**Kick-off memo: six-axis collaborative robot arm**

Griddle stands and small kitchens can't fill their shifts. They want a bench-mounted arm that turns food with a cook's pick beside the staff and does light handling for the rest of the day. We plan 4,000 a year.

**Work**
- Six axes, each turning ±360° at 180°/s, with the gripper fitted.
- Payload 5 kg at the tool face, gripper included.
- Reach 850 mm from the base axis with the tool pointing down. Repeatability ±0.1 mm.
- Under 22 kg with gripper, so that two people can set it up.
- If the supply is cut, every axis must hold the full load in any pose.
- Steam and oil splashes: IP54.
- People work unfenced beside it: ISO 10218-1 and ISO/TS 15066.
- A technician must be able to change any joint on site with hand tools.

**Fits**
- Bench: four M8 bolts and two 8 mm pins, all on a 132 mm circle. The bench is closed underneath. The base and its cable fitting must stay within a 200 mm square.
- Control box: 48 V DC, 10 A at most, and a two-wire RS-485 bus. An emergency stop cuts the 48 V. A usual cycle should draw about 200 W.
- Tool face: ISO 9409-1-50-4-M6, with an eight-pin M8 socket giving 12 or 24 V at 0.6 A.
- Gripper: a bought two-finger unit, 24 V at 1 A with RS-485, on its own 5 mm lead.
- Pick: its holder is 16 mm square, with an 8 mm stud on each of two sides.

**Means**
We have CNC machining, sheet-metal work, welding, painting, assembly and test in house. Regular suppliers cover castings, forgings, plastics, rubber, electronics and drive components.

## Design

**What 5 kg at full stretch asks of the joints**

The links are 425 and 392.25 mm, and the last wrist axis lies 94.65 mm further out. That puts the tool 912 mm from the shoulder axis with the arm straight and the tool down, so at 850 mm the elbow is still bent.

The shoulder is the worst joint. The payload asks 5 × 9.81 × 0.912 = 45 Nm. The arm beyond the shoulder, about 13 kg centred near 0.43 m, adds about 55 Nm, which makes 100 Nm. The elbow sees about 40 Nm. Wrist 1 carries the load at up to 125 mm: 6.2 Nm, or about 7.5 Nm with the wrist's own weight.

**Two joint sizes, three of each**

One size for all six joints would be simplest to stock. But a large joint weighs about 3.7 kg and a small one 1.2 kg. Three large wrists would add 7.5 kg near 0.85 m, or 62 Nm at the shoulder, and 162 Nm is more than the large joint's peak. Six small joints fail at the elbow. Six different sizes would mean six spares. So base, shoulder and elbow share one module and the wrists share another.

Each module has its output at one end, a cap at the other and a side port for the next joint. The links therefore stand side by side, with 121 mm between the tubes' centres and 41 mm of air between their walls. A fork at the elbow would need a second bearing and two arms round a 117 mm housing, and the joint could no longer come off from one face.

**Gear and motor**

A low-backlash planetary gear with 3 arcminutes of play moves the tool 0.8 mm at 912 mm when the load reverses. That rules it out for ±0.1 mm. A strain wave gear has practically no play, and its crossed-roller bearing carries the overhung link. With the toothed ring as output the ratio is 101:1, so 180°/s is 3,030 rpm at the motor.

| | Large | Small |
|---|---|---|
| Gear size | 25 | 14 |
| Peak torque: Nm/A × A × ratio × 0.8 | 0.135 × 14 × 101 × 0.8 = 153 Nm | 0.09 × 4 × 101 × 0.8 = 29 Nm |
| Rated / peak | 108 / 150 Nm | 11 / 28 Nm |
| Gravity load | 100 Nm | 7.5 Nm |

An optical disc reads the motor and an absolute magnet ring reads the output. Contact is sensed from motor current, so there is no torque sensor.

**Holding the load when the rail drops**

An ordinary spring-applied brake with the same linings must be pulled open against its 145 N spring. Here a solenoid with 0.5 N lifts a pin out of a three-armed star wheel, and about 1 W holds it there. When the 48 V goes, the pin drops and catches an arm.

The wheel can't stop the motor dead without overloading the gear, so it slips between two lined washers under a 145 N wave spring. A shim sets the slip to 1.55 Nm ±5% at the motor. If friction drifts down by a fifth, the joint still holds 1.55 × 0.95 × 0.8 × 101 = 119 Nm.

The price is sag. The motor may turn 120° before an arm meets the pin. That is 1.2° at the joint, or 19 mm at the tool from the shoulder alone, with some slip on top.

**Wires through the middle**

Slip rings would allow endless turning, but ±360° doesn't need them, and they would put sliding contacts into the power and the bus. Four wires, two for power and two for the bus, twist in a hollow tube along each joint's axis. Each joint has its own drive board, so no more than four wires have to pass.

The gripper's lead can't join them: the wrist's tube leaves 5.2 mm free inside its sleeve. It runs outside, under straps, and that limits travel.

**Seams that open with a spanner**

At most seams hexagon screws are started in the tapped half. The other half has keyholes that pass over the heads, and a twist of 10° (large) or 12° (small) seats it against a guide pin. A spanner tightens the screws through a gap of 4.5 or 4.2 mm. Ten M4 screws at about 3,000 N, with friction 0.15 on a 52 mm radius, hold 234 Nm, and the output flange's twelve on a 38.5 mm radius hold 208 Nm at the same preload, against the 150 Nm peak. A blow that drives the joint back can reach 1.55 × 1.05 × 1.2 × 101 / 0.75 = 263 Nm before the brake slips, so a hard crash may shift a seam or an output flange, and the arm then has to be zeroed again. To hold, they need 3.4 and 3.8 kN a screw, for which the threads must be checked. A keyhole seam that shifted by its whole twist would let go of the heads and drop the arm. So once its screws are tight, an M3 × 16 stop screw goes in through the grease port and reaches 3.8 mm (large) or 5.8 mm (small) into the other half's spigot. The crash leaves it 263 − 234 = 29 Nm, or 0.63 kN at 46 mm, and in class 10.9 its 4.5 mm² core shears at about 0.6 × 1,040 × 4.5 = 2.8 kN. A PTFE ring and a rubber ring then close the gap. The upper arm's two flanges are plain and take socket screws from outside.

**Links and housings**

The upper tube is 86 mm across with a 3.5 mm wall, the forearm tube 75 mm with 3 mm. Stiffness matters more than strength: 5 kg at full stretch bends the two by about 0.16 mm together. That bend is the same each time, so it doesn't spoil repeatability. The tubes are extruded 6061-T6, bonded over 22 mm laps. Cross pins clock the ends, so that the shoulder, elbow and first wrist axes are parallel.

With 12,000 housings of each size a year, milling from solid would start from a block of nearly 5 kg for each large one. Gravity die casting in A356 gives the barrel, port and ribs at once, and leaves the seats, seams, threads and wire window to be machined. The elbow bend is cast round a sand core because its passage curves.

Caps are moulded in PP. Heat sinks, cover plates, brake wheels and washers are blanked from sheet. Flanges, shafts and hubs are turned.

**Base, tool end and jaws**

The bench is closed, so the supply cable enters the side of the base plate through a gland. The tool flange carries the ISO face, the M8 socket and a small board that makes 12 or 24 V.

The pick sits in two white acetal jaws with a 16.2 mm channel for its square holder and a hole for each stud. Only 3 mm of jaw is left behind the channel, too little for the finger's screws, so a 10 mm plate backs each jaw. The jaws leave 55 mm of the gripper's stroke.

**Build and service**

Each module is built and its brake slip set on the bench: gear and shaft, output flange, motor, brake, motor encoder, heat sink, board, output encoder, cover plate. The arm then goes together from the base upward, and caps go on once the wires are plugged. To change a joint, the technician takes off the caps, unplugs the wires, moves the two rings aside, takes out the stop screw, loosens the seam screws and turns the joint off. At the upper arm's flanges the socket screws come out instead. The plugs pass the next joint's window, so none has to be taken apart. The plugs in the base plate and the tool flange are reached only once that seam is open.

**Check against the memo**

- **Payload:** not shown yet at the tool face. Tilted outward, the load lies 943 mm from the shoulder axis and asks 46 Nm, or 101 with the arm's estimated 55, against 108 rated. The arm's parts must be weighed and the motor's heat calculated. Held in the fingers, some 158 mm further out, the load asks about 107 Nm of the shoulder, which leaves it hardly any margin, and about 13 Nm of wrist 1, over its rated 11 and under its peak, so the controller must limit its time in that pose. A user who puts 5 kg on top of the gripper asks about 118 Nm, over the rating but under the peak.
- **Reach:** met, 912 mm from the shoulder axis with the arm level, and about 870 mm from the base axis with the pick's tip down at bench level. Over a raised griddle it gets less, and under 850 mm once the tip is 47 mm up, so the buyer must give the griddle's height.
- **±360° on every axis:** missed. The joints turn that far, but the wires' life in torsion is still to be tested, the shoulder meets the bench about 4° below level, and the folded arm meets itself near 160° of elbow. With the gripper's lead fitted, the elbow stops 15° past straight and the three wrists share one turn each way; limits for base and shoulder are still to be set. There are no hard stops, so the controller keeps these limits. The tool board must feed the gripper 24 V at 1 A and the bus, so that no lead hangs over elbow and wrists; its size and heat have to be worked out. The elbow's and shoulder's own limits have no cheap cure: can the buyer work with about 160° each way, and 94° from upright at the shoulder?
- **180°/s:** the gearing suits it, but the large motor's back-EMF then takes about 43 of the 48 V. The torque left has to be worked out, then tested under load.
- **Repeatability:** to be tested.
- **Mass:** met, 19.5 kg of 22 by the parts budget, with gripper and pick.
- **Holding without power:** met on torque, at least 119 Nm in the large joints against 101, and 21 Nm in the wrists against 7.5. The sag is a weak spot and has to be measured, also from full speed; more arms on the star wheel would reduce it.
- **IP54:** lip seals, joint rings and cap gaskets are in place; to be tested.
- **ISO 10218-1 and ISO/TS 15066:** missed, because nothing senses a hand near the pick yet; contact forces are to be tested. The pick is sharp and needs its own risk assessment. Safety-rated presence sensing must stop the arm and rest it on its brakes before a hand can reach the point, at a distance worked out from the hand's speed, the measured time until the arm rests, and its stopping path and sag; turning then pauses when staff reach in, and it must be checked that it doesn't also pause whenever they stand beside it. The model that follows has neither this sensing nor the gripper's new feed, and can't be released without them.
- **Joint change on site:** hand tools suffice by design; to be tested.
- **Bench:** met, 149 mm across and 172.5 mm over the gland, of 200 allowed, on the given bolt and pin circle.
- **Supply:** 48 V and four wires fit the box. The 200 W and 10 A are to be tested. Lifting together at 180°/s, shoulder and elbow take 140 × 3.14 / 0.8 = 550 W against 480, so the controller must slow them.
- **Tool face, socket, gripper and pick:** met on dimensions: four M6 on 50 mm, a 16.2 mm channel for the 16 mm holder, 8.2 mm holes for its studs. The socket's output is to be tested.
- **4,000 a year:** the processes suit it, but machine and bench hours for 24,000 modules have yet to be planned.

design.py (build123d, millimetres) builds the pieces and their assembly, and ends with product, the parts list, where each made piece names the folder of its shop programs. Its other words: bodies: what moves as one, the first standing still; joins: how the copies of a body hold; joints: a tree, each at 0 in the pose drawn; stops: copies that meet at the end of a range; loops: pins that close a linkage; couples: gears, screws, belts and cables; springs: their two ends; cables: drawn only; order: each copy with the way it comes from, and how far; show: about six seconds of the product at work; stands: false if it is held, hung or bolted down; mounted: what a wall, door or bench holds; yearly: how many are made in a year; spec: the ratings, loads, sizes and flows of such a product; drives: what moves each axis; tools: tool points with their payload. Part 1 of 3:

FILE: design.py
"""Six-axis collaborative arm, 5 kg and 850 mm, with a two-finger gripper that holds a cook's pick.

Three large and three small joint modules make the arm. In a module's own frame z runs from the output face
to the cap, and +x points to the side port. A seam's frame has z out of the tapped face and +x at the grease port.
"""
import math
from collections import defaultdict
from functools import cache

from build123d import *


# ---------------------------------------------------------------- axes and pose
SHOULDER_HEIGHT, UPPER_ARM, FOREARM = 89.2, 425, 392.25
WRIST_OFFSET, TOOL_OFFSET = 109.15, 82.3
RATIO = 101
LEAN, DROOP, TOOL_TURN = 18, 18, 102  # upper arm forward of upright, forearm below level, tool flange about axis 6

# ---------------------------------------------------------------- sizes common to both modules
SPIGOT_H, SPIGOT_PLAY, SOCKET_DEPTH = 6, 0.06, 6.5  # centring spigot of a seam
GREASE_DEPTH, GREASE_D, SPOT_D, SPOT_DEPTH = 3.5, 2, 6.2, 0.4
GUIDE_D, GUIDE_DEPTH, GUIDE_SLOT = 3, 6, 3.2  # guide pin opposite the grease port
FRONT_BEARING_Z, PILOT_H, TUBE_FOOT = 2, 3.2, -5
PRESS, SLIP, BOND, WIDE_BOND = 0.01, 0.02, 0.03, 0.07  # a side: interference, slip fit, bond lines of small and large seats
CENTRING, TUBE_PRESS = 0.01, 0.015  # a side: play of what centres gear and encoders, interference of the wire tube
CAST_STOCK, CORE_DRAFT, CORE_REACH = 1.2, 2, 10
PLATE_T, STANDOFF_H, STANDOFF_D, BOARD_T, COVER_T = 3.04, 6, 4.2, 1.6, 1.52
POST_H, CAP_POST_H, POST_AF = 14, 6, 5
PLATE_THREAD, PLATE_PIN_D, PLATE_PIN_L, PLATE_PIN_DEPTH, PLATE_PIN_ANGLES = 6, 2, 6, 3.5, (69, -69)
PLATE_PIN_HOLE, PLATE_PIN_SLOT = PLATE_PIN_D + 0.03, 2.5  # hole of the first dowel; length of the second one's slot, which is as wide
CAP_WALL, CAP_BAND, CAP_GAP = 2, 4, 0.8
GASKET_T, GASKET_FITTED, GASKET_W = 3, 2.05, 3.1  # closed-cell foam in a rebate of the cap
SOLENOID_ANGLE, SOLENOID_D, SOLENOID_TOP, BRAKE_STROKE, BRAKE_PIN_R = 140, 12, 16, 2.5, 2.5
SOLENOID_THREAD, SOLENOID_PITCH, SOLENOID_OHMS = 8, 0.75, 27
BRAKE_ARMS, BRAKE_T, BRAKE_ROOT_R, BRAKE_OVERLAP, LINING_T, SHIM_T = 3, 1.21, 5, 1.5, 1, 0.5
BRAKE_GUIDE_SEAT, BRAKE_GUIDE_HEAD, BRAKE_GUIDE_BORE, BRAKE_GUIDE_TOP, BRAKE_GUIDE_TIP = 10, 13, 5.03, 2.8, -7.9
BRAKE_GUIDE_THREAD, BRAKE_GUIDE_FLOOR, SOLENOID_CORE = -2, -3.3, 7.3
BRAKE_WASHER_T, BRAKE_PLAY, DISC_HUB_H, DISC_HUB_WALL, TUBE_FLAT = 0.91, 0.1, 3.8, 5, 0.25
READER_SCREW_Y, MOTOR_READER_ANGLE, SET_SCREW_ANGLE, PAD_ANGLE = 9, 180, 193, 80
BUS_PLUG_ANGLES = (-32, -18)  # bus and power plugs are pairs: for the wire tube, for the port
# JST VH, two poles, from the row of posts: length, back, front, end of the latch, its width, mated height
VH_L, VH_BACK, VH_FRONT, VH_LATCH, VH_LATCH_W, VH_H = 7.86, 4.8, 2, 5.7, 5.46, 16.5
VH_HOLE, VH_ROW_R, VH_ROW_ANGLE, VH_SPACING = 1.7, 28.4, 30, 8.9  # the posts are 1.14 square
BUS_PITCH, BUS_PLUG_W, BUS_PLUG_H, BUS_WIRE_D, BRAKE_PITCH, BRAKE_PLUG_H = 2.54, 4.2, 12, 0.9, 2, 8
WIRE_GAP, HARNESS_HEADING, FORE_WIRE_D = 0.05, -8, 1.8
SADDLE_W, SADDLE_H, SADDLE_FLOOR, SADDLE_BRIDGE, SADDLE_SCREW, SADDLE_SCREW_L, SADDLE_THREAD = 8, 5.8, 1.2, 1.2, 2, 5, 4.5
WINDOW_R = 3.5
PITCH = {2: 0.4, 2.5: 0.45, 3: 0.5, 4: 0.7, 5: 0.8, 6: 1.0, 8: 1.25}
CLEARANCE = {2: 2.4, 2.5: 2.9, 3: 3.4, 4: 4.5, 5: 5.5, 6: 6.6}
HEAD = {2: (3.8, 1.5), 2.5: (4.5, 2), 3: (5.5, 2.5), 4: (7, 3), 5: (8.5, 4), 6: (10, 5), 8: (13, 6)}  # ISO 4762: head, key


def tan(degrees):
    return math.tan(math.radians(degrees))


def polar(r, degrees):
    return r * math.cos(math.radians(degrees)), r * math.sin(math.radians(degrees))


def around(r, angles, z=0):
    return [Rot(0, 0, a) * Pos(r, 0, z) for a in angles]


def in_row(r, angle, offsets):
    """Places on a tangent, with x along it and y outward."""
    return [Rot(0, 0, angle - 90) * Pos(-offset, r, 0) for offset in offsets]


class Size:
    """The sizes of one joint module, and the levels that follow from them. Names in _r are radii."""

    def __init__(self, **sizes):
        self.__dict__.update(sizes)
        self.mouth = self.lip + self.gap
        self.seam_angles = [a for a in range(0, 360, self.seam_step) if a % 180]
        self.gear_angles = [(k + 0.5) * 360 / self.gear_screws for k in range(self.gear_screws)]
        self.cam_front = self.gear_front + PILOT_H + 0.8
        self.shaft_r, self.bearing_r, self.bearing_w = self.bearing[1] / 2, self.bearing[2] / 2, self.bearing[3]
        self.rotor_seat_r, self.hub_seat_r, self.brake_hub_r = self.shaft_r - 0.5, self.shaft_r - 1.5, self.shaft_r + 3
        self.spring_z = self.gear_back + self.bearing_w
        self.room_r = self.barrel_r - self.rim_wall
        self.disc_z = self.plate_z - 2
        self.disc_hub_z = self.disc_z - DISC_HUB_H
        self.circlip_z = self.disc_hub_z - self.circlip_t
        self.brake_r, self.brake_z = self.catch_r + BRAKE_OVERLAP, self.circlip_z - BRAKE_WASHER_T - LINING_T - BRAKE_T
        self.lining_levels = (self.brake_z - LINING_T, self.brake_z + BRAKE_T)
        self.washer_levels = (self.lining_levels[0] - BRAKE_WASHER_T, self.lining_levels[1] + LINING_T)
        self.saddle_r = round(self.tube_r) + 5
        self.journal_r = self.tube_r - SLIP
        self.harness_w = 2 * (BUS_WIRE_D + self.wire_d) + 3 * WIRE_GAP
        self.board_z = self.plate_z + STANDOFF_H
        self.board_top = self.board_z + BOARD_T
        self.hub_z, self.tube_top = self.board_top + 1.5, self.board_top + 12
        self.cover_z = self.board_top + POST_H
        self.cap_seat = self.cover_z + COVER_T + CAP_POST_H
        self.reader_r = self.magnet_r + 5.8


LARGE = Size(
    name="Large", barrel_r=58.5, seam_r=58, port_z=67.2, port_x=68.65, lip=2.7, gap=4.5,
    top=135.7, rim_z=108.5, rim_slope=18, rim_wall=3, cap_draft=3.5, cap_round=13, panels=(),
    post_r=49, post_angles=(45, 135, 225, 315), plate_screw_angles=(36, 84, -36, -84), brake_plug_angle=104, reader_angle=270,
    screw=4, seam_step=30, seam_screw_l=10, washer=(8, 0.8), hexagon=(7, 2.8),
    circle_r=52, twist=10, spigot_r=46, window=14,
    gear=25, gear_r=55, ring_r=42.5, race_r=45.5, flex_r=31.2, register_r=32.5, gear_circle_r=51, ring_circle_r=38.5,
    gear_front=7, cam_back=20, gear_face=20, gear_back=42, gear_screws=12, gear_screw_l=30, ring_screw_l=20, seal_w=6,
    cam_screw=3, cam_screw_l=10, cam_circle_r=18, collar_r=21.5, collar_t=5, shoulder_r=14.25, shaft_bore_r=8.75,
    bearing=("6805", 25, 37, 7, 28.8), preload=180, wall=4.5, pockets=range(105, 270, 30),
    stator_r=42.5, air_r=24, stack=(57, 79), end_turn=7,
    catch_r=31, brake_arm=(7.5, 2), flats=20.5, clutch_force=145, clutch_free=9.5, shim_r=15,
    circlip_t=1.2, circlip_r=10.5, circlip_w=2.8, circlip_lug=4.2,  # DIN 471
    disc_r=24, tube_r=15.875 / 2, tube_seat_r=7.5, tube_bore_r=6.35, bush_r=18.256 / 2, bush="5/8 x 23/32",
    plate_z=98.5, plate_screw_kind="ISO7380", plate_screw=3, plate_screw_r=48.5, notch=(35, 12), magnet_r=25, cover_r=35, grommet_r=9, pad=(31, 28, 30),
    plug_r=45, plug_h=15, plug_pitch=5.08, plug_w=8.5, plug_amps=16, wire_d=2.2, riser=(48.5, 0), saddle_angle=150,
    power_plugs=around(45, (16, 31)), power_plug="5.08 mm header with keyed crimp plug",
    motor_plug=around(45, [61])[0], motor_pitch=5.08, motor_plug_w=8.5, motor_plug_h=15, motor_plug_amps=16, lead_d=2.2, lead_way=(),
    rated=108, peak=150, torque_constant=0.135, peak_amps=14,
    grams=dict(case=590, ring=560, cam=170, stator=480, rotor=160, inner=8, outer=14),
)
SMALL = Size(
    name="Small", barrel_r=38, seam_r=37.5, port_z=49, port_x=45.65, lip=2, gap=4.2,
    top=104.5, rim_z=72.5, rim_slope=23, rim_wall=2.5, cap_draft=1.2, cap_round=8, panels=((132, 28, 78), (158, 16, 94)),
    post_r=29, post_angles=(60, 180, 300), plate_screw_angles=(30, 92, -39, -80), brake_plug_angle=164, reader_angle=240,
    screw=3, seam_step=36, seam_screw_l=8, washer=(6, 0.5), hexagon=(5.5, 2),
    circle_r=32.5, twist=12, spigot_r=27.5, window=10,
    gear=14, gear_r=35, ring_r=25, race_r=27, flex_r=17.8, register_r=19, gear_circle_r=32, ring_circle_r=22,
    gear_front=5, cam_back=15.5, gear_face=16, gear_back=30.5, gear_screws=8, gear_screw_l=20, ring_screw_l=16, seal_w=4,
    cam_screw=2, cam_screw_l=8, cam_circle_r=11, collar_r=13.5, collar_t=4, shoulder_r=8.5, shaft_bore_r=4.5,
    bearing=("6802", 15, 24, 5, 17.9), preload=75, wall=3.5, pockets=(),
    stator_r=30, air_r=18, stack=(40.5, 53.5), end_turn=5,
    catch_r=22, brake_arm=(6, 2.2), flats=10.8, clutch_force=40, clutch_free=6.7, shim_r=9,
    circlip_t=1, circlip_r=5.75, circlip_w=1.8, circlip_lug=3.3,  # DIN 471
    disc_r=15, tube_r=7.938 / 2, tube_seat_r=3.75, tube_bore_r=2.85, bush_r=9.525 / 2, bush="5/16 x 3/8",
    plate_z=70, plate_screw_kind="ISO4762", plate_screw=2.5, plate_screw_r=32.6, notch=(24, 9), magnet_r=15.5, cover_r=23, grommet_r=5, pad=(19, 18, 16),
    plug_r=29.3, plug_h=VH_H, plug_pitch=3.96, plug_amps=10, wire_d=1.5, riser=(33, -1.5), saddle_angle=270,
    power_plugs=in_row(VH_ROW_R, VH_ROW_ANGLE, (VH_SPACING / 2, -VH_SPACING / 2)), power_plug="3.96 mm header JST B2P-VH with keyed crimp plug VHR-2N",
    motor_plug=around(29.3, [79])[0] * Rot(0, 0, 90), lead_way=((13, 6),),  # beyond the post, to leave the two power headers their room
    motor_pitch=2.54, motor_plug_w=5.8, motor_plug_h=12, motor_plug_amps=4, lead_d=1.2,
    rated=11, peak=28, torque_constant=0.09, peak_amps=4,
    grams=dict(case=175, ring=135, cam=32, stator=215, rotor=60, inner=2.5, outer=4.5),
)

# ---------------------------------------------------------------- base plate
BASE_R, BASE_H, BASE_RIM_H, BASE_STEP = 74.5, SHOULDER_HEIGHT - LARGE.port_z, 11, (64, 15)
BASE_FLOOR = 3
BOLT_R, BOLT_HOLE, BOLT_SEAT, BOLT_NOTCH, BOLT_ANGLES = 66, 8.5, 8, 15, (45, 135, 225, 315)
LOCATOR_D, LOCATOR_DEPTH, LOCATOR_ANGLES = 8, 8.5, (90, 270)
GLAND_Z, GLAND_X, GLAND_THREAD, GLAND_PITCH, GLAND_DEPTH, GLAND_SPOT, BASE_CABLE_D = 8.2, 64, 10, 1, 9, 14, 6
GLAND_AF, GLAND_NUT = 12, (11, 17)  # the nut stands outside the rim
# the supply cable's four-pole connector in the well, Commercial MATE-N-LOK: pitch, housings as length, width, height, and their overlap
SUPPLY_PITCH, SUPPLY_SOCKET, SUPPLY_PLUG, SUPPLY_OVERLAP = 5.08, (24, 21, 6.4), (24, 23.4, 8.4), 12
SUPPLY_AT, CLIP_L, CLIP_WALL, CLIP_BARB = (-19, -25), 10, 1, 0.5

# ---------------------------------------------------------------- tubes and elbow bend
UPPER_R, UPPER_BORE_R, UPPER_FLANGE_T, UPPER_BLEND = 43, 39.5, 4.5, 3
UPPER_SHOULDER = UPPER_FLANGE_T + UPPER_BLEND
FORE_R, FORE_BORE_R, FORE_COLLAR = 37.5, 34.5, 2
PLUG_IN, TUBE_SEAT, SPIGOT_WALL = 22, 0.5, 3.5  # bonded lap of a tube's end
TUBE_PIN_D, TUBE_PIN_L, TUBE_PIN_Z = 4, 6, 6  # a cross pin clocks each lap, so that axes 2, 3 and 4 are parallel
UPPER_TUBE_L = UPPER_ARM - 2 * (LARGE.port_x + UPPER_SHOULDER)
BEND_X = 64
BEND_Z = LARGE.port_x - WRIST_OFFSET + SMALL.port_z + SMALL.port_x
BEND_NECK = 7
# sections of the bend: outer point x, z, inner point x, z, half width
BEND_ROWS = [(-57, 20, 58, 9, 57.5), (-52, 39, 58.3, 11.3, 55.5), (-39, 60, 59, 13.3, 51.5), (-17, 78, 60, 15, 46.5),
             (12, 88.5, 61.2, 16, 41.5), (40, 91.3, 62.6, 16.5, 38.5)]
BEND_RING_H = 13
BEND_CORE_ROWS = [(-49, 27, 46.5, 15.5, 48), (-45, 44, 49, 17.5, 48.8), (-33, 61, 51.5, 19.3, 47), (-13, 75.5, 54, 20.8, 42.5),
                  (13, 84.5, 57, 22, 37.5), (39, 87, 60.3, 22.8, 34)]
FORE_TUBE_L = FOREARM - SMALL.port_x - SMALL.mouth - FORE_COLLAR - BEND_X

# ---------------------------------------------------------------- tool flange, ISO 9409-1-50-4-M6
TOOL_L = TOOL_OFFSET - SMALL.port_z
TOOL_BOSS_R, TOOL_BOSS_H, TOOL_RECESS_R, TOOL_RECESS_H, TOOL_CIRCLE_R = 31.5, 6.5, 15.75, 6.5, 25
TOOL_ANGLES, TOOL_THREAD_DEPTH, TOOL_PIN_D, TOOL_PIN_DEPTH = (45, 135, 225, 315), 9, 6, 6.5
TOOL_LINE = (8.5, 0.5, 0.25)
TOOL_FLOOR, TOOL_WELL, TOOL_BOARD_R, TOOL_SCREW_R = 19, (19, 22), 26, 22
TOOL_SOCKET_Z, TOOL_SOCKET_PITCH, TOOL_SOCKET_SPOT, VENT_D = 13, 0.5, 10, 6

# ---------------------------------------------------------------- gripper: z from the tool face, x across the fingers
GRIP_R, COUPLING_H, PALM_ROUND, PALM_W = 37.5, 11, 49, 30
PALM_SCREWS = [(x, y) for x in (-11, 11) for y in (-28, 28)]
KNUCKLE_PIVOT, LINK_PIVOT = Vector(30.6, 65.9), Vector(12.7, 72.4)
LINK_L, LINK_LEAN, KNUCKLE_L, KNUCKLE_RISE, GRIP_TRAVEL = 57.1, 10, 31.7, 24.4, 31
LINK_RUN = Vector(polar(LINK_L, 90 - LINK_LEAN))
KNUCKLE_ELBOW = KNUCKLE_PIVOT + Vector(polar(KNUCKLE_L, KNUCKLE_RISE))
OUTER_PIN, INNER_PIN = KNUCKLE_PIVOT + LINK_RUN, LINK_PIVOT + LINK_RUN
SECTOR_W, SECTOR_MODULE, SECTOR_TEETH, SECTOR_SPAN = 8, 0.9, 68, range(-1, 8)
BAR_W, STOP_PIN_R, BAR_RUN = 12, 2, (OUTER_PIN - KNUCKLE_ELBOW).normalized()
STOP_PIN = KNUCKLE_ELBOW + BAR_RUN * 8 + BAR_RUN.rotate(Axis.Z, 90) * (BAR_W / 2 + STOP_PIN_R)
LAMP_Z, LAMP_D, PALM_PANEL, COVER_SCREW = 18, 4, [(21, 54), (26, 61), (22, 65)], (27, 53)
LINK_HOLES, BAR_HOLE, DOWEL_HOLE_D = (20, 29), 10, 2
PIN_R, LINK_W, FINGER_W, FINGER_T, FINGER_END, BOOT_ANGLE = 2.5, 39, 16, 7, 168, 247
JAW_X, JAW_W, JAW_Z, JAW_CORNER, JAW_SCREWS, JAW_SPLIT = (1, 21), 46, (136, 179), 2, (144, 160), 11
JAW_HOLES, JAW_HOLE_D, JAW_HOLE_DEPTH = [(y, z) for y in (-16, 16) for z in (142, 173)], 6, 3.2
HANDLE_W, HANDLE_STUD = 16, (170, 8, 2)
HANDLE_Z, PICK_TIP = (109, 201), 288
STRAP_W, STRAP_T, OUTER_CABLE_D, TIE_HEADS = 22, 2, 5, (50, 125)


# ================================================================ features
def outline(profile):
    """Corner points of a profile; a third number on a point chamfers that corner."""
    points = []
    for k, (u, v, *edge) in enumerate(profile):
        corner = Vector(u, v)
        sides = [Vector(profile[j % len(profile)][:2]) for j in (k - 1, k + 1)]
        cut = [corner + (side - corner).normalized() * edge[0] for side in sides] if edge else [corner]
        points += [(p.X, p.Y) for p in cut]
    return points


def side_view(profile):
    """A profile of (r, z) or (x, z) points as a face in the XZ plane."""
    return Face(Wire.make_polygon([(u, 0, v) for u, v in outline(profile)]))


def turned(profile):
    with BuildPart() as piece:
        revolve(side_view(profile), Axis.Z)
    return piece.part


def ring(inner_r, outer_r, z0, z1):
    return [(inner_r, z0), (outer_r, z0), (outer_r, z1), (inner_r, z1)]


@cache
def bore(*steps, point=False):
    """A hole from the origin toward -z in steps of (diameter, depth), with or without the drill's point."""
    profile, z = [(0, 0)], 0
    for d, depth in steps:
        profile += [(d / 2, z), (d / 2, z := -depth)]
    return turned(profile + [(0, z - 0.3 * steps[-1][0] * point)])


def tap_drill_depth(d, depth):
    return depth + 2 * PITCH[d]


def tapped(d, depth):
    return bore((d, depth), (d - PITCH[d], tap_drill_depth(d, depth)), point=True)


def reamed(d, depth):
    return bore((d, depth), (d - 0.2, depth + 1), point=True)


def drill(hole, places):
    with Locations(*places):
        add(hole, mode=Mode.SUBTRACT)


FLIP = Rot(180, 0, 0)
OUTWARD = Rot(0, 90, 0)  # turns z to +x


def seam_thread(s):
    return s.seam_screw_l - 1


def grease_place(s):
    return Pos(s.seam_r - SPOT_DEPTH, 0, -GREASE_DEPTH) * OUTWARD


def cut_socket(s, face):
    """The tapped half of a seam: centring bore, screw circle, guide pin hole and grease port."""
    mouth = [(0, 0), (s.spigot_r + 0.5, 0), (s.spigot_r, -0.5), (s.spigot_r, -SOCKET_DEPTH), (0, -SOCKET_DEPTH)]
    drill(turned(mouth), [face])
    drill(tapped(s.screw, seam_thread(s)), [face * p for p in around(s.circle_r, s.seam_angles)])
    drill(reamed(GUIDE_D, GUIDE_DEPTH), [face * Pos(-s.circle_r, 0, 0)])
    drill(bore((SPOT_D, 2), (3, s.seam_r - s.spigot_r + 3)), [face * grease_place(s) * Pos(0, 0, 2)])


def keyhole_d(s):
    return s.washer[0] + 0.8


def cut_keyholes(s):
    """The slotted half of a seam: heads and washers pass the wide ends, and a twist seats the guide pin."""
    with BuildSketch() as slots:
        for angle, width in [(a, CLEARANCE[s.screw]) for a in s.seam_angles] + [(180, GUIDE_SLOT)]:
            SlotArc(Edge.make_circle(s.circle_r, start_angle=angle, end_angle=angle + s.twist), width)
        with Locations(*around(s.circle_r, [a + s.twist for a in s.seam_angles])):
            Circle(keyhole_d(s) / 2)
    extrude(slots.sketch, s.lip, dir=(0, 0, 1), mode=Mode.SUBTRACT)


def port(s):
    return Plane((s.port_x, 0, s.port_z), x_dir=(0, 0, 1), z_dir=(1, 0, 0)).location


def rim(s, lift=0):
    """The slanted joint between housing and cap."""
    return Plane(Pos(0, 0, s.rim_z) * Rot(0, -s.rim_slope, 0) * Pos(0, 0, lift))


# ================================================================ housing
def port_blend(s):
    """Half of the fillet between barrel and port: tight in the two crotches, wide on the flank."""
    barrel_r, port_r, wires = s.barrel_r - 0.04, s.seam_r - 0.04, []
    centre = Vector(0, 0, s.port_z)
    for angle in range(0, 181, 5):
        up, aside = polar(1, angle)
        ball_r = 1.8 + 0.9 * barrel_r * aside ** 4
        y = (port_r + ball_r) * aside
        ball = Vector(math.sqrt((barrel_r + ball_r) ** 2 - y ** 2), y, (port_r + ball_r) * up)
        to_port, to_barrel = Vector(0, -aside, -up), Vector(-ball.X, -ball.Y, 0).normalized()
        a, middle, b = (centre + ball + way.normalized() * ball_r for way in (to_port, to_port + to_barrel, to_barrel))
        root = middle + (to_port + to_barrel).normalized() * (2 + 0.2 * ball_r)
        wires.append(Wire([Edge.make_three_point_arc(a, middle, b), Edge.make_line(b, root), Edge.make_line(root, a)]))
    return Solid.make_loft(wires)


@cache
def housing_skin(s):
    """The outside of the casting, with stock on mouth, port and rim."""
    with BuildPart() as skin:
        with BuildSketch(Plane.XY.offset(s.mouth - CAST_STOCK).rotated((0, 0, 180))):
            Circle(s.barrel_r)
        extrude(amount=s.top)
        with BuildSketch(Plane(port(s)).offset(CAST_STOCK)):
            Circle(s.seam_r)
        extrude(amount=-s.port_x)
        half = port_blend(s)
        add([half, half.mirror(Plane.XZ)])
        split(bisect_by=rim(s, CAST_STOCK), keep=Keep.BOTTOM)
    return skin.part


@cache
def housing_cores(s):
    """The three drawn cores: gear room, motor room with its pockets, and the ribbed port."""
    lean, reach, hole_r = tan(CORE_DRAFT), CORE_REACH, s.bearing_r - 2 - CAST_STOCK
    start, floor, boss_top, end = s.mouth - reach, s.gear_back - CAST_STOCK, s.spring_z + 3, s.top + reach
    gear_r, room_r, stator_r = (r - 1 for r in (s.gear_r, s.room_r, s.stator_r))
    gear_room = turned([(0, start), (gear_r, start), (gear_r - lean * (floor - start), floor, 1.5), (hole_r, floor, 1),
                        (hole_r - lean * (boss_top - floor), boss_top), (0, boss_top)])
    ledge, well = s.plate_z + CAST_STOCK, s.gear_back + s.wall
    ledge_r = room_r - tan(1) * (end - ledge)
    with BuildPart() as motor_room:
        revolve(side_view([(0, boss_top), (s.bearing_r + 3.5, boss_top), (s.bearing_r + 4.5, well),
                           (stator_r - tan(1.2) * (ledge - well), well), (stator_r, ledge), (ledge_r, ledge), (room_r, end), (0, end)]), Axis.Z)
        fillet(motor_room.edges().filter_by(GeomType.CIRCLE).filter_by_position(Axis.Z, well - 0.1, well + 0.1), 2)
        for place in around(ledge_r - 4.7, s.pockets):
            with BuildSketch(Plane.XY.offset(ledge)):
                with Locations(place):
                    SlotCenterToCenter(14, 8, rotation=90)
            extrude(amount=ledge - s.stack[0] - 1, dir=(0, 0, -1), taper=1.5)
    sleeve_r, step = s.stator_r + s.wall, s.stack[0]
    with BuildPart() as port_room:
        with BuildSketch(Plane(port(s)).offset(reach)):
            Circle(s.spigot_r - 0.7)
        extrude(amount=reach + s.port_x / 2, dir=(-1, 0, 0), taper=CORE_DRAFT)
        barrel = [(0, 0), (s.barrel_r, 0), (s.barrel_r, step - 4), (sleeve_r, step), (sleeve_r, s.plate_z - 14),
                  (s.barrel_r, s.plate_z - 9), (s.barrel_r, end), (0, end)]
        add(turned(barrel), rotation=(0, 0, 180), mode=Mode.SUBTRACT)
        with BuildSketch(Plane(port(s)).offset(-SOCKET_DEPTH - 1.5)):
            with PolarLocations(0.75 * s.spigot_r, 4, start_angle=45):
                SlotOverall(0.8 * s.spigot_r, 3)
        extrude(amount=s.port_x / 2, dir=(-1, 0, 0), taper=-CORE_DRAFT, mode=Mode.SUBTRACT)
    return gear_room, motor_room.part, port_room.part


def gear_bore_profile(s):
    """Seats of seal and gear, rear motor bearing and wave spring, from the mouth inward."""
    return [(s.gear_r + 0.6, s.mouth), (s.gear_r, s.mouth + 1), (s.gear_r, s.gear_back), (s.bearing_r + 0.5, s.gear_back),
            (s.bearing_r, s.gear_back + 0.5), (s.bearing_r, s.spring_z + 1), (s.bearing_r - 2, s.spring_z + 1), (s.bearing_r - 2, s.spring_z + 4)]


def motor_bore_profile(s):
    """Room of the board, ledge of the heat sink and seat of the stator, from the rim inward."""
    return [(s.room_r, s.top), (s.room_r, s.plate_z), (s.stator_r + 0.4, s.plate_z), (s.stator_r, s.plate_z - 0.4),
            (s.stator_r, s.stack[0]), (s.stator_r - 3, s.stack[0])]


def gear_thread(s):
    return s.gear_screw_l - (s.gear_back - s.gear_face) + 1.2


def window_levels(s):
    return s.stack[1] + 1.5, s.plate_z + 3


@cache
def make_housing(s):
    with BuildPart() as housing:
        add(housing_skin(s))
        add(housing_cores(s), mode=Mode.SUBTRACT)
        split(bisect_by=Plane.XY.offset(s.mouth), keep=Keep.TOP)
        split(bisect_by=Plane(port(s)), keep=Keep.BOTTOM)
        split(bisect_by=rim(s), keep=Keep.BOTTOM)
        for seats in (gear_bore_profile(s), motor_bore_profile(s)):
            add(turned([(0, seats[0][1]), *seats, (0, seats[-1][1])]), rotation=(0, 0, 180), mode=Mode.SUBTRACT)
        cut_socket(s, port(s))
        drill(tapped(s.screw, gear_thread(s)), [p * FLIP for p in around(s.gear_circle_r, s.gear_angles, s.gear_back)])
        drill(tapped(s.plate_screw, PLATE_THREAD), around(s.plate_screw_r, s.plate_screw_angles, s.plate_z))
        drill(bore((PLATE_PIN_D, PLATE_PIN_DEPTH), point=True), around(s.plate_screw_r, PLATE_PIN_ANGLES, s.plate_z))
        low, high = window_levels(s)
        with BuildSketch(Plane.YZ.offset(s.port_x)):  # way of the wires from the port to the board
            with Locations((0, (low + high) / 2)):
                RectangleRounded(s.window, high - low, WINDOW_R)
        extrude(amount=s.stator_r - 2 - s.port_x, mode=Mode.SUBTRACT)
    return housing.part


# ================================================================ cap and gasket
def cap_radius(s, z):
    return s.barrel_r - tan(s.cap_draft) * (z - s.rim_z + tan(s.rim_slope) * s.barrel_r)


def cap_dome(s, wall):
    """The dome with its screw scallops, or with a wall the room under it."""
    low, top = s.port_z - 5, s.top - wall
    with BuildPart() as dome:
        revolve(side_view([(0, low), (cap_radius(s, low) - wall, low), (cap_radius(s, top) - wall, top), (0, top)]), Axis.Z)
        fillet(dome.edges().filter_by(GeomType.CIRCLE).sort_by(Axis.Z)[-1], s.cap_round - wall)
        with BuildSketch(Plane.XY.offset(s.cap_seat + CAP_WALL - wall)):
            with Locations(*around(s.post_r + 8, s.post_angles)):
                SlotCenterToCenter(16, 7 + 1.6 * wall)
        extrude(amount=10, taper=-12, mode=Mode.SUBTRACT)
    return dome.part


@cache
def cap_skin(s):
    with BuildPart() as skin:
        low = s.port_z - 5
        revolve(side_view([(0, low), (s.barrel_r + 2.1, low), (s.barrel_r + 2.1 - tan(1) * (s.top - low), s.top), (0, s.top)]), Axis.Z)
        split(bisect_by=rim(s, CAP_GAP + CAP_BAND), keep=Keep.BOTTOM)
        chamfer(skin.faces().sort_by(Axis.Z)[-1].edges(), 0.9)
        add(cap_dome(s, 0))
        for k, (angle, width, top) in enumerate(s.panels):  # raised panels over the brake
            proud = 0.5 + 0.3 * k
            panel = [(s.post_r, low), (cap_radius(s, low) + proud, low), (cap_radius(s, top) + proud, top), (s.post_r, top + 5)]
            revolve(side_view(panel).rotate(Axis.Z, angle), Axis.Z, width)
        split(bisect_by=rim(s, CAP_GAP), keep=Keep.TOP)
    return skin.part


def cap_rebate(s):
    with BuildPart() as rebate:
        revolve(side_view(ring(0, s.room_r + GASKET_W, s.port_z - 5, s.top)), Axis.Z)
        split(bisect_by=rim(s, GASKET_FITTED), keep=Keep.BOTTOM)
    return rebate.part


def cap_holes(s):
    return [place * bore((CLEARANCE[3], CAP_WALL)) for place in around(s.post_r, s.post_angles, s.cap_seat + CAP_WALL)]


@cache
def make_cap(s):
    with BuildPart() as cap:
        add(cap_skin(s))
        add(cap_dome(s, CAP_WALL), mode=Mode.SUBTRACT)
        add(cap_rebate(s), mode=Mode.SUBTRACT)
        add(cap_holes(s), mode=Mode.SUBTRACT)
    return cap.part


def gasket_ellipses(s):
    stretch = math.hypot(1, tan(s.rim_slope))
    return [(r * stretch, r) for r in (s.room_r + GASKET_W, s.room_r)]


def gasket_place(s):
    return rim(s).location * Pos(tan(s.rim_slope) * CAP_GAP, 0, 0)


@cache
def make_gasket(s):
    outside, inside = gasket_ellipses(s)
    with BuildPart() as gasket:
        with BuildSketch():
            Ellipse(*outside)
            Ellipse(*inside, mode=Mode.SUBTRACT)
        extrude(amount=GASKET_T)
    return gasket.part


# ================================================================ output side
def output_flange_profile(s):
    """Its pilot enters the gear's register, the front bearing slides into it, and the wire tube is pressed down to a ledge."""
    pilot_top, floor = s.gear_front + PILOT_H, FRONT_BEARING_Z - 1
    pilot_r, seat_r, tube_r = s.register_r - CENTRING, s.bearing_r + CENTRING / 2, s.journal_r - TUBE_PRESS
    return [(s.tube_bore_r, -SPIGOT_H, 0.2), (s.spigot_r - SPIGOT_PLAY, -SPIGOT_H, 0.5), (s.spigot_r - SPIGOT_PLAY, 0), (s.seam_r, 0, 0.2), (s.seam_r, s.lip, 0.2),
            (s.ring_r, s.lip), (s.ring_r, s.gear_front, 0.3), (pilot_r, s.gear_front), (pilot_r, pilot_top, 0.3),
            (seat_r, pilot_top, 0.5), (seat_r, FRONT_BEARING_Z), (s.bearing_r - 2, FRONT_BEARING_Z), (s.bearing_r - 2, floor),
            (tube_r, floor, 0.3), (tube_r, TUBE_FOOT), (s.tube_bore_r, TUBE_FOOT)]


def ring_screw_sink(s):
    return s.screw + 0.2


def grease_way_r(s):
    return (s.bearing_r + s.flex_r) / 2


def saddle_place(s):
    return around(s.saddle_r, [s.saddle_angle], -SPIGOT_H)[0] * FLIP


@cache
def make_output_flange(s):
    with BuildPart() as flange:
        revolve(side_view(output_flange_profile(s)), Axis.Z)
        cut_keyholes(s)
        screw_hole = bore((HEAD[s.screw][0] + 0.5, ring_screw_sink(s)), (CLEARANCE[s.screw], SPIGOT_H + s.gear_front))
        drill(screw_hole, [p * FLIP for p in around(s.ring_circle_r, s.gear_angles, -SPIGOT_H)])
        drill(tapped(SADDLE_SCREW, SADDLE_THREAD), [saddle_place(s)])
        # grease way from the port to the gear's teeth; the stop screw enters its mouth
        drill(bore((CLEARANCE[3], s.spigot_r - grease_way_r(s) + 1), point=True), [Pos(s.spigot_r, 0, -GREASE_DEPTH) * OUTWARD])
        drill(bore((GREASE_D, s.gear_front + PILOT_H + GREASE_DEPTH)), [Pos(grease_way_r(s), 0, s.gear_front + PILOT_H)])
    return flange.part


def wire_tube_profile(s):
    """One ground diameter is both the press fit in the flange and the journal of the rear bush."""
    seat_r = s.tube_seat_r - CENTRING
    return [(s.tube_bore_r, TUBE_FOOT, 0.2), (s.journal_r, TUBE_FOOT, 0.3), (s.journal_r, s.hub_z), (seat_r, s.hub_z),
            (seat_r, s.tube_top, 0.3), (s.tube_bore_r, s.tube_top, 0.2)]


def tube_flat_foot(s):
    return s.hub_z + 1


@cache
def make_wire_tube(s):
    with BuildPart() as tube:
        revolve(side_view(wire_tube_profile(s)), Axis.Z)
        with Locations((s.tube_seat_r - TUBE_FLAT, 0, tube_flat_foot(s))):  # flat for the encoder hub's set screw
            Box(2, 2 * s.tube_r, s.tube_top, align=(Align.MIN, Align.CENTER, Align.MIN), mode=Mode.SUBTRACT)
    return tube.part


SLIDE_SLIT, SLIDE_T, FLAT_RING_T, FLAT_RING_GRIP = 1.6, 0.9, 1.2, 0.3


def slide_ring_profile(s):
    return ring(s.barrel_r - FLAT_RING_T - SLIDE_T, s.barrel_r - FLAT_RING_T, 0, s.gap - 0.1)


@cache
def make_slide_ring(s):
    with BuildPart() as slide:
        revolve(side_view(slide_ring_profile(s)), Axis.Z)
        with Locations((-s.barrel_r, 0, 0)):  # slit, so that it opens over the flange
            Box(10, SLIDE_SLIT, 4 * s.gap, mode=Mode.SUBTRACT)
    return slide.part


def flat_ring_profile(s):
    bore_r = s.barrel_r - FLAT_RING_T - FLAT_RING_GRIP
    return [(bore_r, 0), (s.barrel_r, 0, 0.2), (s.barrel_r, s.gap - 0.1, 0.2), (bore_r, s.gap - 0.1)]


@cache
def make_flat_ring(s):
    return turned(flat_ring_profile(s))


# ================================================================ motor side
def motor_shaft_profile(s):
    seat_r, pilot_r, end_r, collar_end = s.shaft_r + PRESS / 2, s.shoulder_r - CENTRING / 2, s.hub_seat_r - CENTRING, s.cam_back + s.collar_t
    return [(s.shaft_bore_r, FRONT_BEARING_Z), (seat_r, FRONT_BEARING_Z, 0.4), (seat_r, FRONT_BEARING_Z + s.bearing_w),
            (pilot_r, FRONT_BEARING_Z + s.bearing_w, 0.2), (pilot_r, s.cam_back), (s.collar_r, s.cam_back, 0.3),
            (s.collar_r, collar_end, 0.3), (s.shoulder_r, collar_end), (s.shoulder_r, s.gear_back), (seat_r, s.gear_back),
            (seat_r, s.stack[0]), (s.rotor_seat_r - BOND, s.stack[0]), (s.rotor_seat_r - BOND, s.stack[1] - 0.3, 0.3), (end_r, s.stack[1] - 0.3),
            (end_r, s.disc_z, 0.3), (s.shaft_bore_r, s.disc_z)]


def circlip_groove(s):
    return s.circlip_z - 0.1, s.disc_hub_z


def flats_foot(s):
    return s.washer_levels[0] - 1


CAM_ANGLES = (0, 90, 180, 270)


@cache
def make_motor_shaft(s):
    with BuildPart() as shaft:
        revolve(side_view(motor_shaft_profile(s)), Axis.Z)
        revolve(side_view(ring(s.circlip_r, s.shaft_r, *circlip_groove(s))), Axis.Z, mode=Mode.SUBTRACT)
        with Locations(*around(s.flats / 2, (0, 180), flats_foot(s))):  # two flats drive the brake washers
            Box(3, 2 * s.shaft_r, s.disc_z, align=(Align.MIN, Align.CENTER, Align.MIN), mode=Mode.SUBTRACT)
        drill(bore((s.cam_screw, s.collar_t)), around(s.cam_circle_r, CAM_ANGLES, s.cam_back + s.collar_t))
    return shaft.part


# The brake is a dry slip clutch behind the sealed rear bearing: a wave spring squeezes the wheel between two keyed, lined washers, under a circlip.
# The shim under the spring, 0.1 to 1 thick, is chosen on the bench so that the wheel slips at 1.55 Nm (large) or 0.28 Nm (small), within 5%.
@cache
def make_brake_wheel(s):
    (root_w, tip_w), root_x = s.brake_arm, s.brake_hub_r - 1
    with BuildPart() as wheel:
        with BuildSketch() as star:
            Circle(s.brake_hub_r)
            with PolarLocations(0, BRAKE_ARMS):
                Polygon((root_x, -root_w / 2), (s.brake_r, -tip_w / 2), (s.brake_r, tip_w / 2), (root_x, root_w / 2), align=None)
            fillet([v for v in star.vertices() if math.hypot(v.X, v.Y) > s.brake_r], 0.8)
            fillet(sharp_corners(star), BRAKE_ROOT_R)
            Circle(s.hub_seat_r + BRAKE_PLAY, mode=Mode.SUBTRACT)
        extrude(amount=BRAKE_T)
    return wheel.part


@cache
def make_brake_washer(s):
    with BuildSketch() as keyed_bore:
        Circle(s.hub_seat_r + BRAKE_PLAY)
        Rectangle(s.flats + BRAKE_PLAY, 2 * s.shaft_r, mode=Mode.INTERSECT)
    with BuildPart() as washer:
        with BuildSketch():
            Circle(s.brake_hub_r)
            add(keyed_bore.sketch, mode=Mode.SUBTRACT)
        extrude(amount=BRAKE_WASHER_T)
    return washer.part


@cache
def make_brake_lining(s):
    return turned(ring(s.hub_seat_r + BRAKE_PLAY, s.brake_hub_r, 0, LINING_T))


@cache
def make_clutch_shim(s):
    """DIN 988."""
    return turned(ring(s.hub_seat_r + 0.05, s.shim_r, 0, SHIM_T))


def brake_guide_profile():
    seat_r, head_r, bore_r = BRAKE_GUIDE_SEAT / 2 + 2 * PRESS, BRAKE_GUIDE_HEAD / 2, BRAKE_GUIDE_BORE / 2
    return [(bore_r, BRAKE_GUIDE_TIP), (head_r, BRAKE_GUIDE_TIP, 2), (head_r, 0), (seat_r, 0), (seat_r, BRAKE_GUIDE_TOP, 0.3),
            (SOLENOID_THREAD / 2, BRAKE_GUIDE_TOP), (SOLENOID_THREAD / 2, BRAKE_GUIDE_THREAD), (SOLENOID_CORE / 2, BRAKE_GUIDE_THREAD),
            (SOLENOID_CORE / 2, BRAKE_GUIDE_FLOOR), (bore_r, BRAKE_GUIDE_FLOOR - 0.3 * (SOLENOID_CORE - BRAKE_GUIDE_BORE))]


@cache
def make_brake_guide():
    """It bears the pin a millimetre from the wheel, and its spigot and head lead the blow into the heat sink, past the solenoid that is screwed into it."""
    return turned(brake_guide_profile())


def clutch_length(s):
    return s.washer_levels[0] - s.stack[1] - SHIM_T


@cache
def make_clutch_spring(s):
    """Crest-to-crest wave spring with flat ends, drawn as the room it fills when fitted."""
    return turned(ring(s.hub_seat_r + 0.4, s.shim_r - 0.3, 0, clutch_length(s)))


@cache
def make_circlip(s):
    """DIN 471, as it lies in its groove."""
    with BuildPart() as circlip:
        with BuildSketch():
            with Locations((0, -s.circlip_w / 4)):
                Circle(s.circlip_r + 0.75 * s.circlip_w)
            with Locations((0, s.circlip_r)):
                RectangleRounded(2 * s.circlip_lug + 1, 2 * s.circlip_lug, 1)
                Rectangle(1, 4 * s.circlip_lug, mode=Mode.SUBTRACT)
            with Locations(*[(side * (s.circlip_lug + 1) / 2, s.circlip_r + s.circlip_lug / 2) for side in (-1, 1)]):
                Circle(s.circlip_lug / 4, mode=Mode.SUBTRACT)
            Circle(s.circlip_r, mode=Mode.SUBTRACT)
        extrude(amount=s.circlip_t)
    return circlip.part


DISC_T = 0.6


def disc_hub_profile(s):
    low, pilot_r, outer_r = s.disc_hub_z, s.hub_seat_r + 2, s.hub_seat_r + DISC_HUB_WALL
    return [(s.hub_seat_r, low, 0.3), (outer_r, low, 0.3), (outer_r, s.disc_z), (pilot_r - BOND, s.disc_z),
            (pilot_r - BOND, s.disc_z + DISC_T, 0.2), (s.hub_seat_r, s.disc_z + DISC_T, 0.2)]


def disc_screw_place(s, r):
    return Pos(r, 0, s.disc_z - DISC_HUB_H / 2) * OUTWARD


@cache
def make_disc_hub(s):
    """Its set screw bears on a flat of the shaft and is reached through the side port."""
    with BuildPart() as hub:
        revolve(side_view(disc_hub_profile(s)), Axis.Z)
        drill(bore((2, DISC_HUB_WALL + 2)), [disc_screw_place(s, s.hub_seat_r + DISC_HUB_WALL + 1)])
    return hub.part


SET_SCREW_Z, HUB_WALL, MAGNET_H, MAGNET_W = 3.2, 4.2, 3, 3


def encoder_hub_profile(s):
    boss_r, seat = s.tube_seat_r + HUB_WALL, s.tube_top - MAGNET_H
    return [(s.tube_seat_r, s.hub_z, 0.1), (boss_r, s.hub_z, 0.3), (boss_r, seat - 1), (s.magnet_r - 1.5, seat - 1), (s.magnet_r - 1.5, seat),
            (s.magnet_r - MAGNET_W - BOND, seat), (s.magnet_r - MAGNET_W - BOND, s.tube_top, 0.3), (s.tube_seat_r, s.tube_top, 0.3)]


@cache
def make_encoder_hub(s):
    with BuildPart() as hub:
        revolve(side_view(encoder_hub_profile(s)), Axis.Z)
        drill(bore((3, 6)), [Pos(s.tube_seat_r + 5, 0, s.hub_z + SET_SCREW_Z) * OUTWARD])
    return hub.part


def brake_place(s):
    return Rot(0, 0, SOLENOID_ANGLE) * Pos(s.catch_r, 0, 0)


def reader_screw_places(s):
    return [Rot(0, 0, s.reader_angle) * Pos(s.reader_r, y, 0) for y in (-READER_SCREW_Y, READER_SCREW_Y)]


def motor_reader_place(s):
    return Rot(0, 0, MOTOR_READER_ANGLE) * Pos(s.disc_r - 2.5, 0, 0)


def notch(s):
    """The wires' way past heat sink and board."""
    floor_x, width = s.notch
    with BuildSketch() as way:
        with Locations((floor_x + 15, 0)):
            RectangleRounded(30, width, 2)
    return way.sketch


def sharp_corners(builder):
    """The corners of the outline being drawn at which two edges don't run on smoothly."""
    edges = builder.face().outer_wire().order_edges()
    kinks = [b @ 0 for a, b in zip(edges, [*edges[1:], edges[0]]) if (a % 1).get_angle(b % 0) > 10]
    return [v for v in builder.vertices() if any((Vector(v) - p).length < 0.01 for p in kinks)]


@cache
def make_heat_sink(s):
    """One dowel locates it in a hole; the other clocks it in a slot that points at the hole and takes up the scatter of their distance."""
    pin_hole, pin_slot = (polar(s.plate_screw_r, angle) for angle in PLATE_PIN_ANGLES)
    with BuildPart() as plate:
        with BuildSketch() as plan:
            Circle(s.room_r - 0.5)
            add(notch(s), mode=Mode.SUBTRACT)
            Circle(s.bush_r, mode=Mode.SUBTRACT)
            with Locations(*around(s.plate_screw_r + 5, s.plate_screw_angles)):
                SlotCenterToCenter(10, CLEARANCE[s.plate_screw], mode=Mode.SUBTRACT)
            with Locations(*around(s.post_r, s.post_angles), *reader_screw_places(s)):
                Circle(STANDOFF_D / 2, mode=Mode.SUBTRACT)
            with Locations(pin_hole):
                Circle(PLATE_PIN_HOLE / 2, mode=Mode.SUBTRACT)
            with Locations(pin_slot):
                SlotOverall(PLATE_PIN_SLOT, PLATE_PIN_HOLE, rotation=90, mode=Mode.SUBTRACT)
            with Locations(brake_place(s)):
                Circle(BRAKE_GUIDE_SEAT / 2, mode=Mode.SUBTRACT)
            with Locations(motor_reader_place(s)):
                Circle(3.75, mode=Mode.SUBTRACT)
            fillet(sharp_corners(plan), 1.5)
        extrude(amount=PLATE_T)
    return plate.part


@cache
def make_drive_board(s):
    with BuildPart() as board:
        with BuildSketch():
            Circle(s.room_r - 1)
            add(notch(s), mode=Mode.SUBTRACT)
            Circle(s.tube_r + 1, mode=Mode.SUBTRACT)
            with Locations(*around(s.post_r, s.post_angles)):
                Circle(1.6, mode=Mode.SUBTRACT)
            with Locations(*reader_screw_places(s)):
                Circle(1.35, mode=Mode.SUBTRACT)
            with Locations(brake_place(s)):
                Circle(SOLENOID_D / 2 + 0.5, mode=Mode.SUBTRACT)
            if s is SMALL:
                with Locations(*s.power_plugs), GridLocations(s.plug_pitch, 0, 2, 1):
                    Circle(VH_HOLE / 2, mode=Mode.SUBTRACT)
        extrude(amount=BOARD_T)
    return board.part


@cache
def make_cover_plate(s):
    with BuildPart() as cover:
        with BuildSketch() as plan:
            Circle(s.cover_r)
            with Locations(*around(s.post_r / 2, s.post_angles)):
                SlotCenterToCenter(s.post_r, 8)
            with Locations(polar(s.post_r - s.cover_r + 3, SOLENOID_ANGLE - 8)):
                Circle(s.cover_r - 2)
            with Locations(*around(s.magnet_r + 8, [s.reader_angle])):
                RectangleRounded(16, 2 * READER_SCREW_Y + 8, 1.5, mode=Mode.SUBTRACT)
            Circle(s.grommet_r, mode=Mode.SUBTRACT)
            with Locations(brake_place(s)):
                Circle(KNOB_R + 0.5, mode=Mode.SUBTRACT)
            with Locations(*around(s.post_r, s.post_angles)):
                Circle(1.6, mode=Mode.SUBTRACT)
            fillet(sharp_corners(plan), 0.8)
        extrude(amount=COVER_T)
    return cover.part


# ================================================================ bought units of a module
def race(s, play):
    """The crossed rollers' track between the two rings of the gear's bearing."""
    middle, half = (s.gear_face + s.gear_back - 3) / 2, s.gear_r / 22
    return [(s.race_r + play, middle - half), (s.race_r + half + play, middle), (s.race_r + play, middle + half)]


@cache
def make_gear_case(s):
    """Outer ring of the bearing with the hat-shaped flexspline."""
    hat, inside_r = s.gear_back - 1.5, s.flex_r - 0.6
    with BuildPart() as case:
        revolve(side_view([(s.gear_r - SLIP, s.gear_face), (s.gear_r - SLIP, s.gear_back, 0.5), (s.race_r, s.gear_back), (s.race_r, hat), (inside_r, hat),
                           (inside_r, s.cam_front), (s.flex_r, s.cam_front), (s.flex_r, hat - 0.6), (s.race_r + 0.03, hat - 0.6),
                           *race(s, 0.03)[::-1], (s.race_r + 0.03, s.gear_face)]), Axis.Z)
        drill(bore((CLEARANCE[s.screw], s.gear_back)), around(s.gear_circle_r, s.gear_angles, s.gear_back))
    return case.part


def ring_thread(s):
    return s.ring_screw_l + ring_screw_sink(s) - SPIGOT_H - s.gear_front + 1.5


@cache
def make_gear_ring(s):
    """Rigid toothed ring with its ground register, and the inner ring and the rollers of the bearing."""
    back, teeth_r, teeth_z = s.gear_back - 3, s.flex_r + 0.1, s.cam_front - 0.4
    with BuildPart() as rigid:
        revolve(side_view([(teeth_r, teeth_z), (s.register_r, teeth_z), (s.register_r, s.gear_front, 0.3),
                           (s.ring_r, s.gear_front, 0.3), (s.ring_r, s.gear_face), (s.race_r, s.gear_face), *race(s, 0),
                           (s.race_r, back), (teeth_r + 1.2, back), (teeth_r + 1.2, s.cam_back), (teeth_r, s.cam_back)]), Axis.Z)
        drill(bore((s.screw, ring_thread(s))), [p * FLIP for p in around(s.ring_circle_r, s.gear_angles, s.gear_front)])
    return rigid.part


def cam_screw_z(s):
    return s.cam_front + s.cam_screw + 0.2

@cache
def make_wave_generator(s):
    """Oval cam in its thin ball bearing, drawn round."""
    rim_r, ball = s.flex_r - 0.65, s.flex_r / 9
    with BuildPart() as cam:
        revolve(side_view([(s.shoulder_r, s.cam_front), (rim_r, s.cam_front), (rim_r, s.cam_back), (s.shoulder_r, s.cam_back, 0.4)]), Axis.Z)
        for z in (s.cam_front, s.cam_back):
            revolve(side_view(ring(rim_r - 1 - ball, rim_r - 1, z - 1, z + 1)), Axis.Z, mode=Mode.SUBTRACT)
        hole = bore((HEAD[s.cam_screw][0] + 0.3, cam_screw_z(s) - s.cam_front), (CLEARANCE[s.cam_screw], s.cam_back))
        drill(hole, [p * FLIP for p in around(s.cam_circle_r, CAM_ANGLES, s.cam_front)])
    return cam.part


SEAL_FIT, LIP_FIT = 0.15, 0.35


@cache
def make_output_seal(s):
    """Diameters of DIN 3760, in a narrow width that is made to order."""
    low, high = s.mouth + 0.4, s.mouth + 0.4 + s.seal_w
    return turned([(s.ring_r + 1, low), (s.gear_r + SEAL_FIT, low), (s.gear_r + SEAL_FIT, high, 0.4), (s.gear_r - 1.5, high), (s.gear_r - 1.5, low + 1.5),
                   (s.ring_r + 2.2, low + 1.5), (s.ring_r + 2, high), (s.ring_r + 0.6, high), (s.ring_r - LIP_FIT, high - 1), (s.ring_r - LIP_FIT, high - 1.6)])


@cache
def make_stator(s):
    (low, high), back_r = s.stack, s.stator_r - WIDE_BOND
    return turned([(s.air_r + 0.5, low), (s.air_r + 1.5, low), (s.air_r + 1.5, low - s.end_turn, 2), (s.stator_r - 2.5, low - s.end_turn, 2),
                   (s.stator_r - 2.5, low), (back_r, low, 0.3), (back_r, high), (s.stator_r - 1.5, high), (s.stator_r - 1.5, high + s.end_turn, 1),
                   (s.air_r + 1.5, high + s.end_turn, 2), (s.air_r + 1.5, high), (s.air_r + 0.5, high)])


@cache
def make_rotor(s):
    (low, high), hub_r, yoke_r = s.stack, s.rotor_seat_r + 3, s.air_r - 5
    return turned([(s.rotor_seat_r, low, 0.2), (s.air_r, low), (s.air_r, high), (yoke_r, high), (yoke_r, low + 4), (hub_r, low + 4), (hub_r, high), (s.rotor_seat_r, high)])


def ball_track(s, play):
    """The row of balls, drawn as a ridge on the inner ring."""
    r, middle = s.bearing[4] / 2 + play, s.bearing_w / 2
    return [(r, middle - 1), (r + 1, middle), (r, middle + 1)]


@cache
def make_bearing_inner(s):
    return turned([(s.shaft_r, 0, 0.3), (s.bearing[4] / 2, 0), *ball_track(s, 0), (s.bearing[4] / 2, s.bearing_w), (s.shaft_r, s.bearing_w, 0.3)])


@cache
def make_bearing_outer(s):
    """With its two contact seals, which keep the gear's grease out of the motor room and the shaft's bore."""
    inner_r = s.bearing[4] / 2 + 0.03
    return turned([(inner_r, 0.3), (s.bearing_r - 2, 0.3), (s.bearing_r - 2, 0), (s.bearing_r, 0, 0.3), (s.bearing_r, s.bearing_w, 0.3),
                   (s.bearing_r - 2, s.bearing_w), (s.bearing_r - 2, s.bearing_w - 0.3), (inner_r, s.bearing_w - 0.3), *ball_track(s, 0.03)[::-1]])


@cache
def make_wave_spring(s):
    """It presses harder than the cam thrusts, and goes solid after 0.2. Drawn as the room it fills: 1 high fitted, 2.5 free."""
    return turned(ring(s.bearing_r - 2, s.bearing_r - 0.2, 0, 1))


@cache
def make_tube_bush(s):
    """Its flange is shut in between heat sink and board."""
    inner_r, outer_r = s.tube_r, s.bush_r + 4 * PRESS
    return turned([(inner_r, 0, 0.3), (outer_r, 0, 0.3), (outer_r, PLATE_T), (s.bush_r + 2, PLATE_T),
                   (s.bush_r + 2, PLATE_T + 1), (inner_r, PLATE_T + 1)])


SLEEVE_WALL, SLEEVE_FLARE, SLEEVE_PROUD = 0.25, 0.6, 1.3


@cache
def make_wire_sleeve(s):
    """The wires twist in it, clear of all metal edges; its ends are flared warm once it is threaded in."""
    r, low, high = s.tube_bore_r - 0.01, -SPIGOT_H, s.tube_top
    outside = [(r + SLEEVE_FLARE, low - SLEEVE_PROUD), (r, low), (r, high), (r + SLEEVE_FLARE, high + SLEEVE_PROUD)]
    return turned(outside + [(u - SLEEVE_WALL, z) for u, z in outside[::-1]])


GROMMET_LIP, GROMMET_NECK, GROMMET_NECK_R, WIRE_TIE = 1, 2.2, 4, (1.8, 0.8)


@cache
def make_wire_grommet(s):
    """A tie draws its neck shut on the four wires, so that their twist ends here and not at the plugs."""
    r, lip_r, top = s.grommet_r, s.grommet_r + 1, COVER_T + GROMMET_LIP
    with BuildPart() as grommet:
        revolve(side_view([(0, 0.5), (r - 1, 0.5), (r - 1, -GROMMET_LIP), (lip_r, -GROMMET_LIP, 0.6), (lip_r, 0), (r, 0), (r, COVER_T), (lip_r, COVER_T),
                           (lip_r, top, 0.4), (GROMMET_NECK_R, top), (GROMMET_NECK_R, top + GROMMET_NECK), (0, top + GROMMET_NECK)]), Axis.Z)
        with BuildSketch():
            SlotOverall(s.harness_w + 0.1, s.wire_d + 0.1, rotation=90)
        extrude(amount=top + GROMMET_NECK, mode=Mode.SUBTRACT)
    return grommet.part


@cache
def make_wire_tie():
    width, thickness = WIRE_TIE
    with BuildPart() as tie:
        with BuildSketch():
            Circle(GROMMET_NECK_R + thickness)
            with Locations((-GROMMET_NECK_R - 2, 0)):
                RectangleRounded(3.4, 3.4, 0.5)
            Circle(GROMMET_NECK_R - 0.2, mode=Mode.SUBTRACT)
        extrude(amount=width)
    return tie.part


@cache
def make_tie_saddle():
    """The wires lie over it along x, and the tie passes under them, over the sunk screw."""
    width, thickness = WIRE_TIE
    with BuildPart() as saddle:
        add(block(SADDLE_W, SADDLE_W, SADDLE_H, 1))
        drill(bore((HEAD[SADDLE_SCREW][0] + 0.4, SADDLE_H - SADDLE_FLOOR), (CLEARANCE[SADDLE_SCREW], SADDLE_H)), [Pos(0, 0, SADDLE_H)])
        with Locations((0, 0, SADDLE_H - SADDLE_BRIDGE)):
            Box(width + 0.6, SADDLE_W, thickness + 0.3, align=(Align.CENTER, Align.CENTER, Align.MAX), mode=Mode.SUBTRACT)
    return saddle.part


@cache
def make_saddle_tie(s):
    """It holds the four wires on the saddle, so that their twist ends at the output flange."""
    (width, thickness), high = WIRE_TIE, SADDLE_BRIDGE + s.wire_d
    with BuildPart() as tie:
        with BuildSketch(Plane.YZ):
            with Locations((0, SADDLE_H - SADDLE_BRIDGE + high / 2)):
                RectangleRounded(SADDLE_W + 2 * thickness, high + 2 * thickness, thickness)
                with Locations((SADDLE_W / 2 + 2, 0)):
                    RectangleRounded(3.4, 3.4, 0.5)
                Rectangle(SADDLE_W, high, mode=Mode.SUBTRACT)
        extrude(amount=width / 2, both=True)
    return tie.part


@cache
def make_encoder_disc(s):
    return turned(ring(s.hub_seat_r + 2, s.disc_r, s.disc_z, s.disc_z + DISC_T))


@cache
def make_magnet_ring(s):
    return turned([(s.magnet_r - MAGNET_W, s.tube_top - MAGNET_H, 0.3), (s.magnet_r, s.tube_top - MAGNET_H), (s.magnet_r, s.tube_top), (s.magnet_r - MAGNET_W, s.tube_top)])


def block(length, width, height, corner=0.5):
    with BuildPart() as piece:
        with BuildSketch():
            RectangleRounded(length, width, corner)
        extrude(amount=height)
    return piece.part


MOTOR_READER_DROP = 0.5


@cache
def make_motor_reader():
    return block(3.6, 6.2, STANDOFF_H + MOTOR_READER_DROP)


@cache
def make_output_reader():
    with BuildPart() as reader:
        add(block(10, 2 * READER_SCREW_Y + 6, POST_H, 2))
        with Locations((4, 0, POST_H)):
            Box(4, 10, 5, mode=Mode.SUBTRACT)
        drill(bore((2.7, POST_H)), [Pos(0, y, POST_H) for y in (-READER_SCREW_Y, READER_SCREW_Y)])
    return reader.part


@cache
def make_thermal_pad(s):
    """Drawn squeezed, from 3.5 thick."""
    return block(*s.pad[1:], STANDOFF_H - PLATE_T, 2)
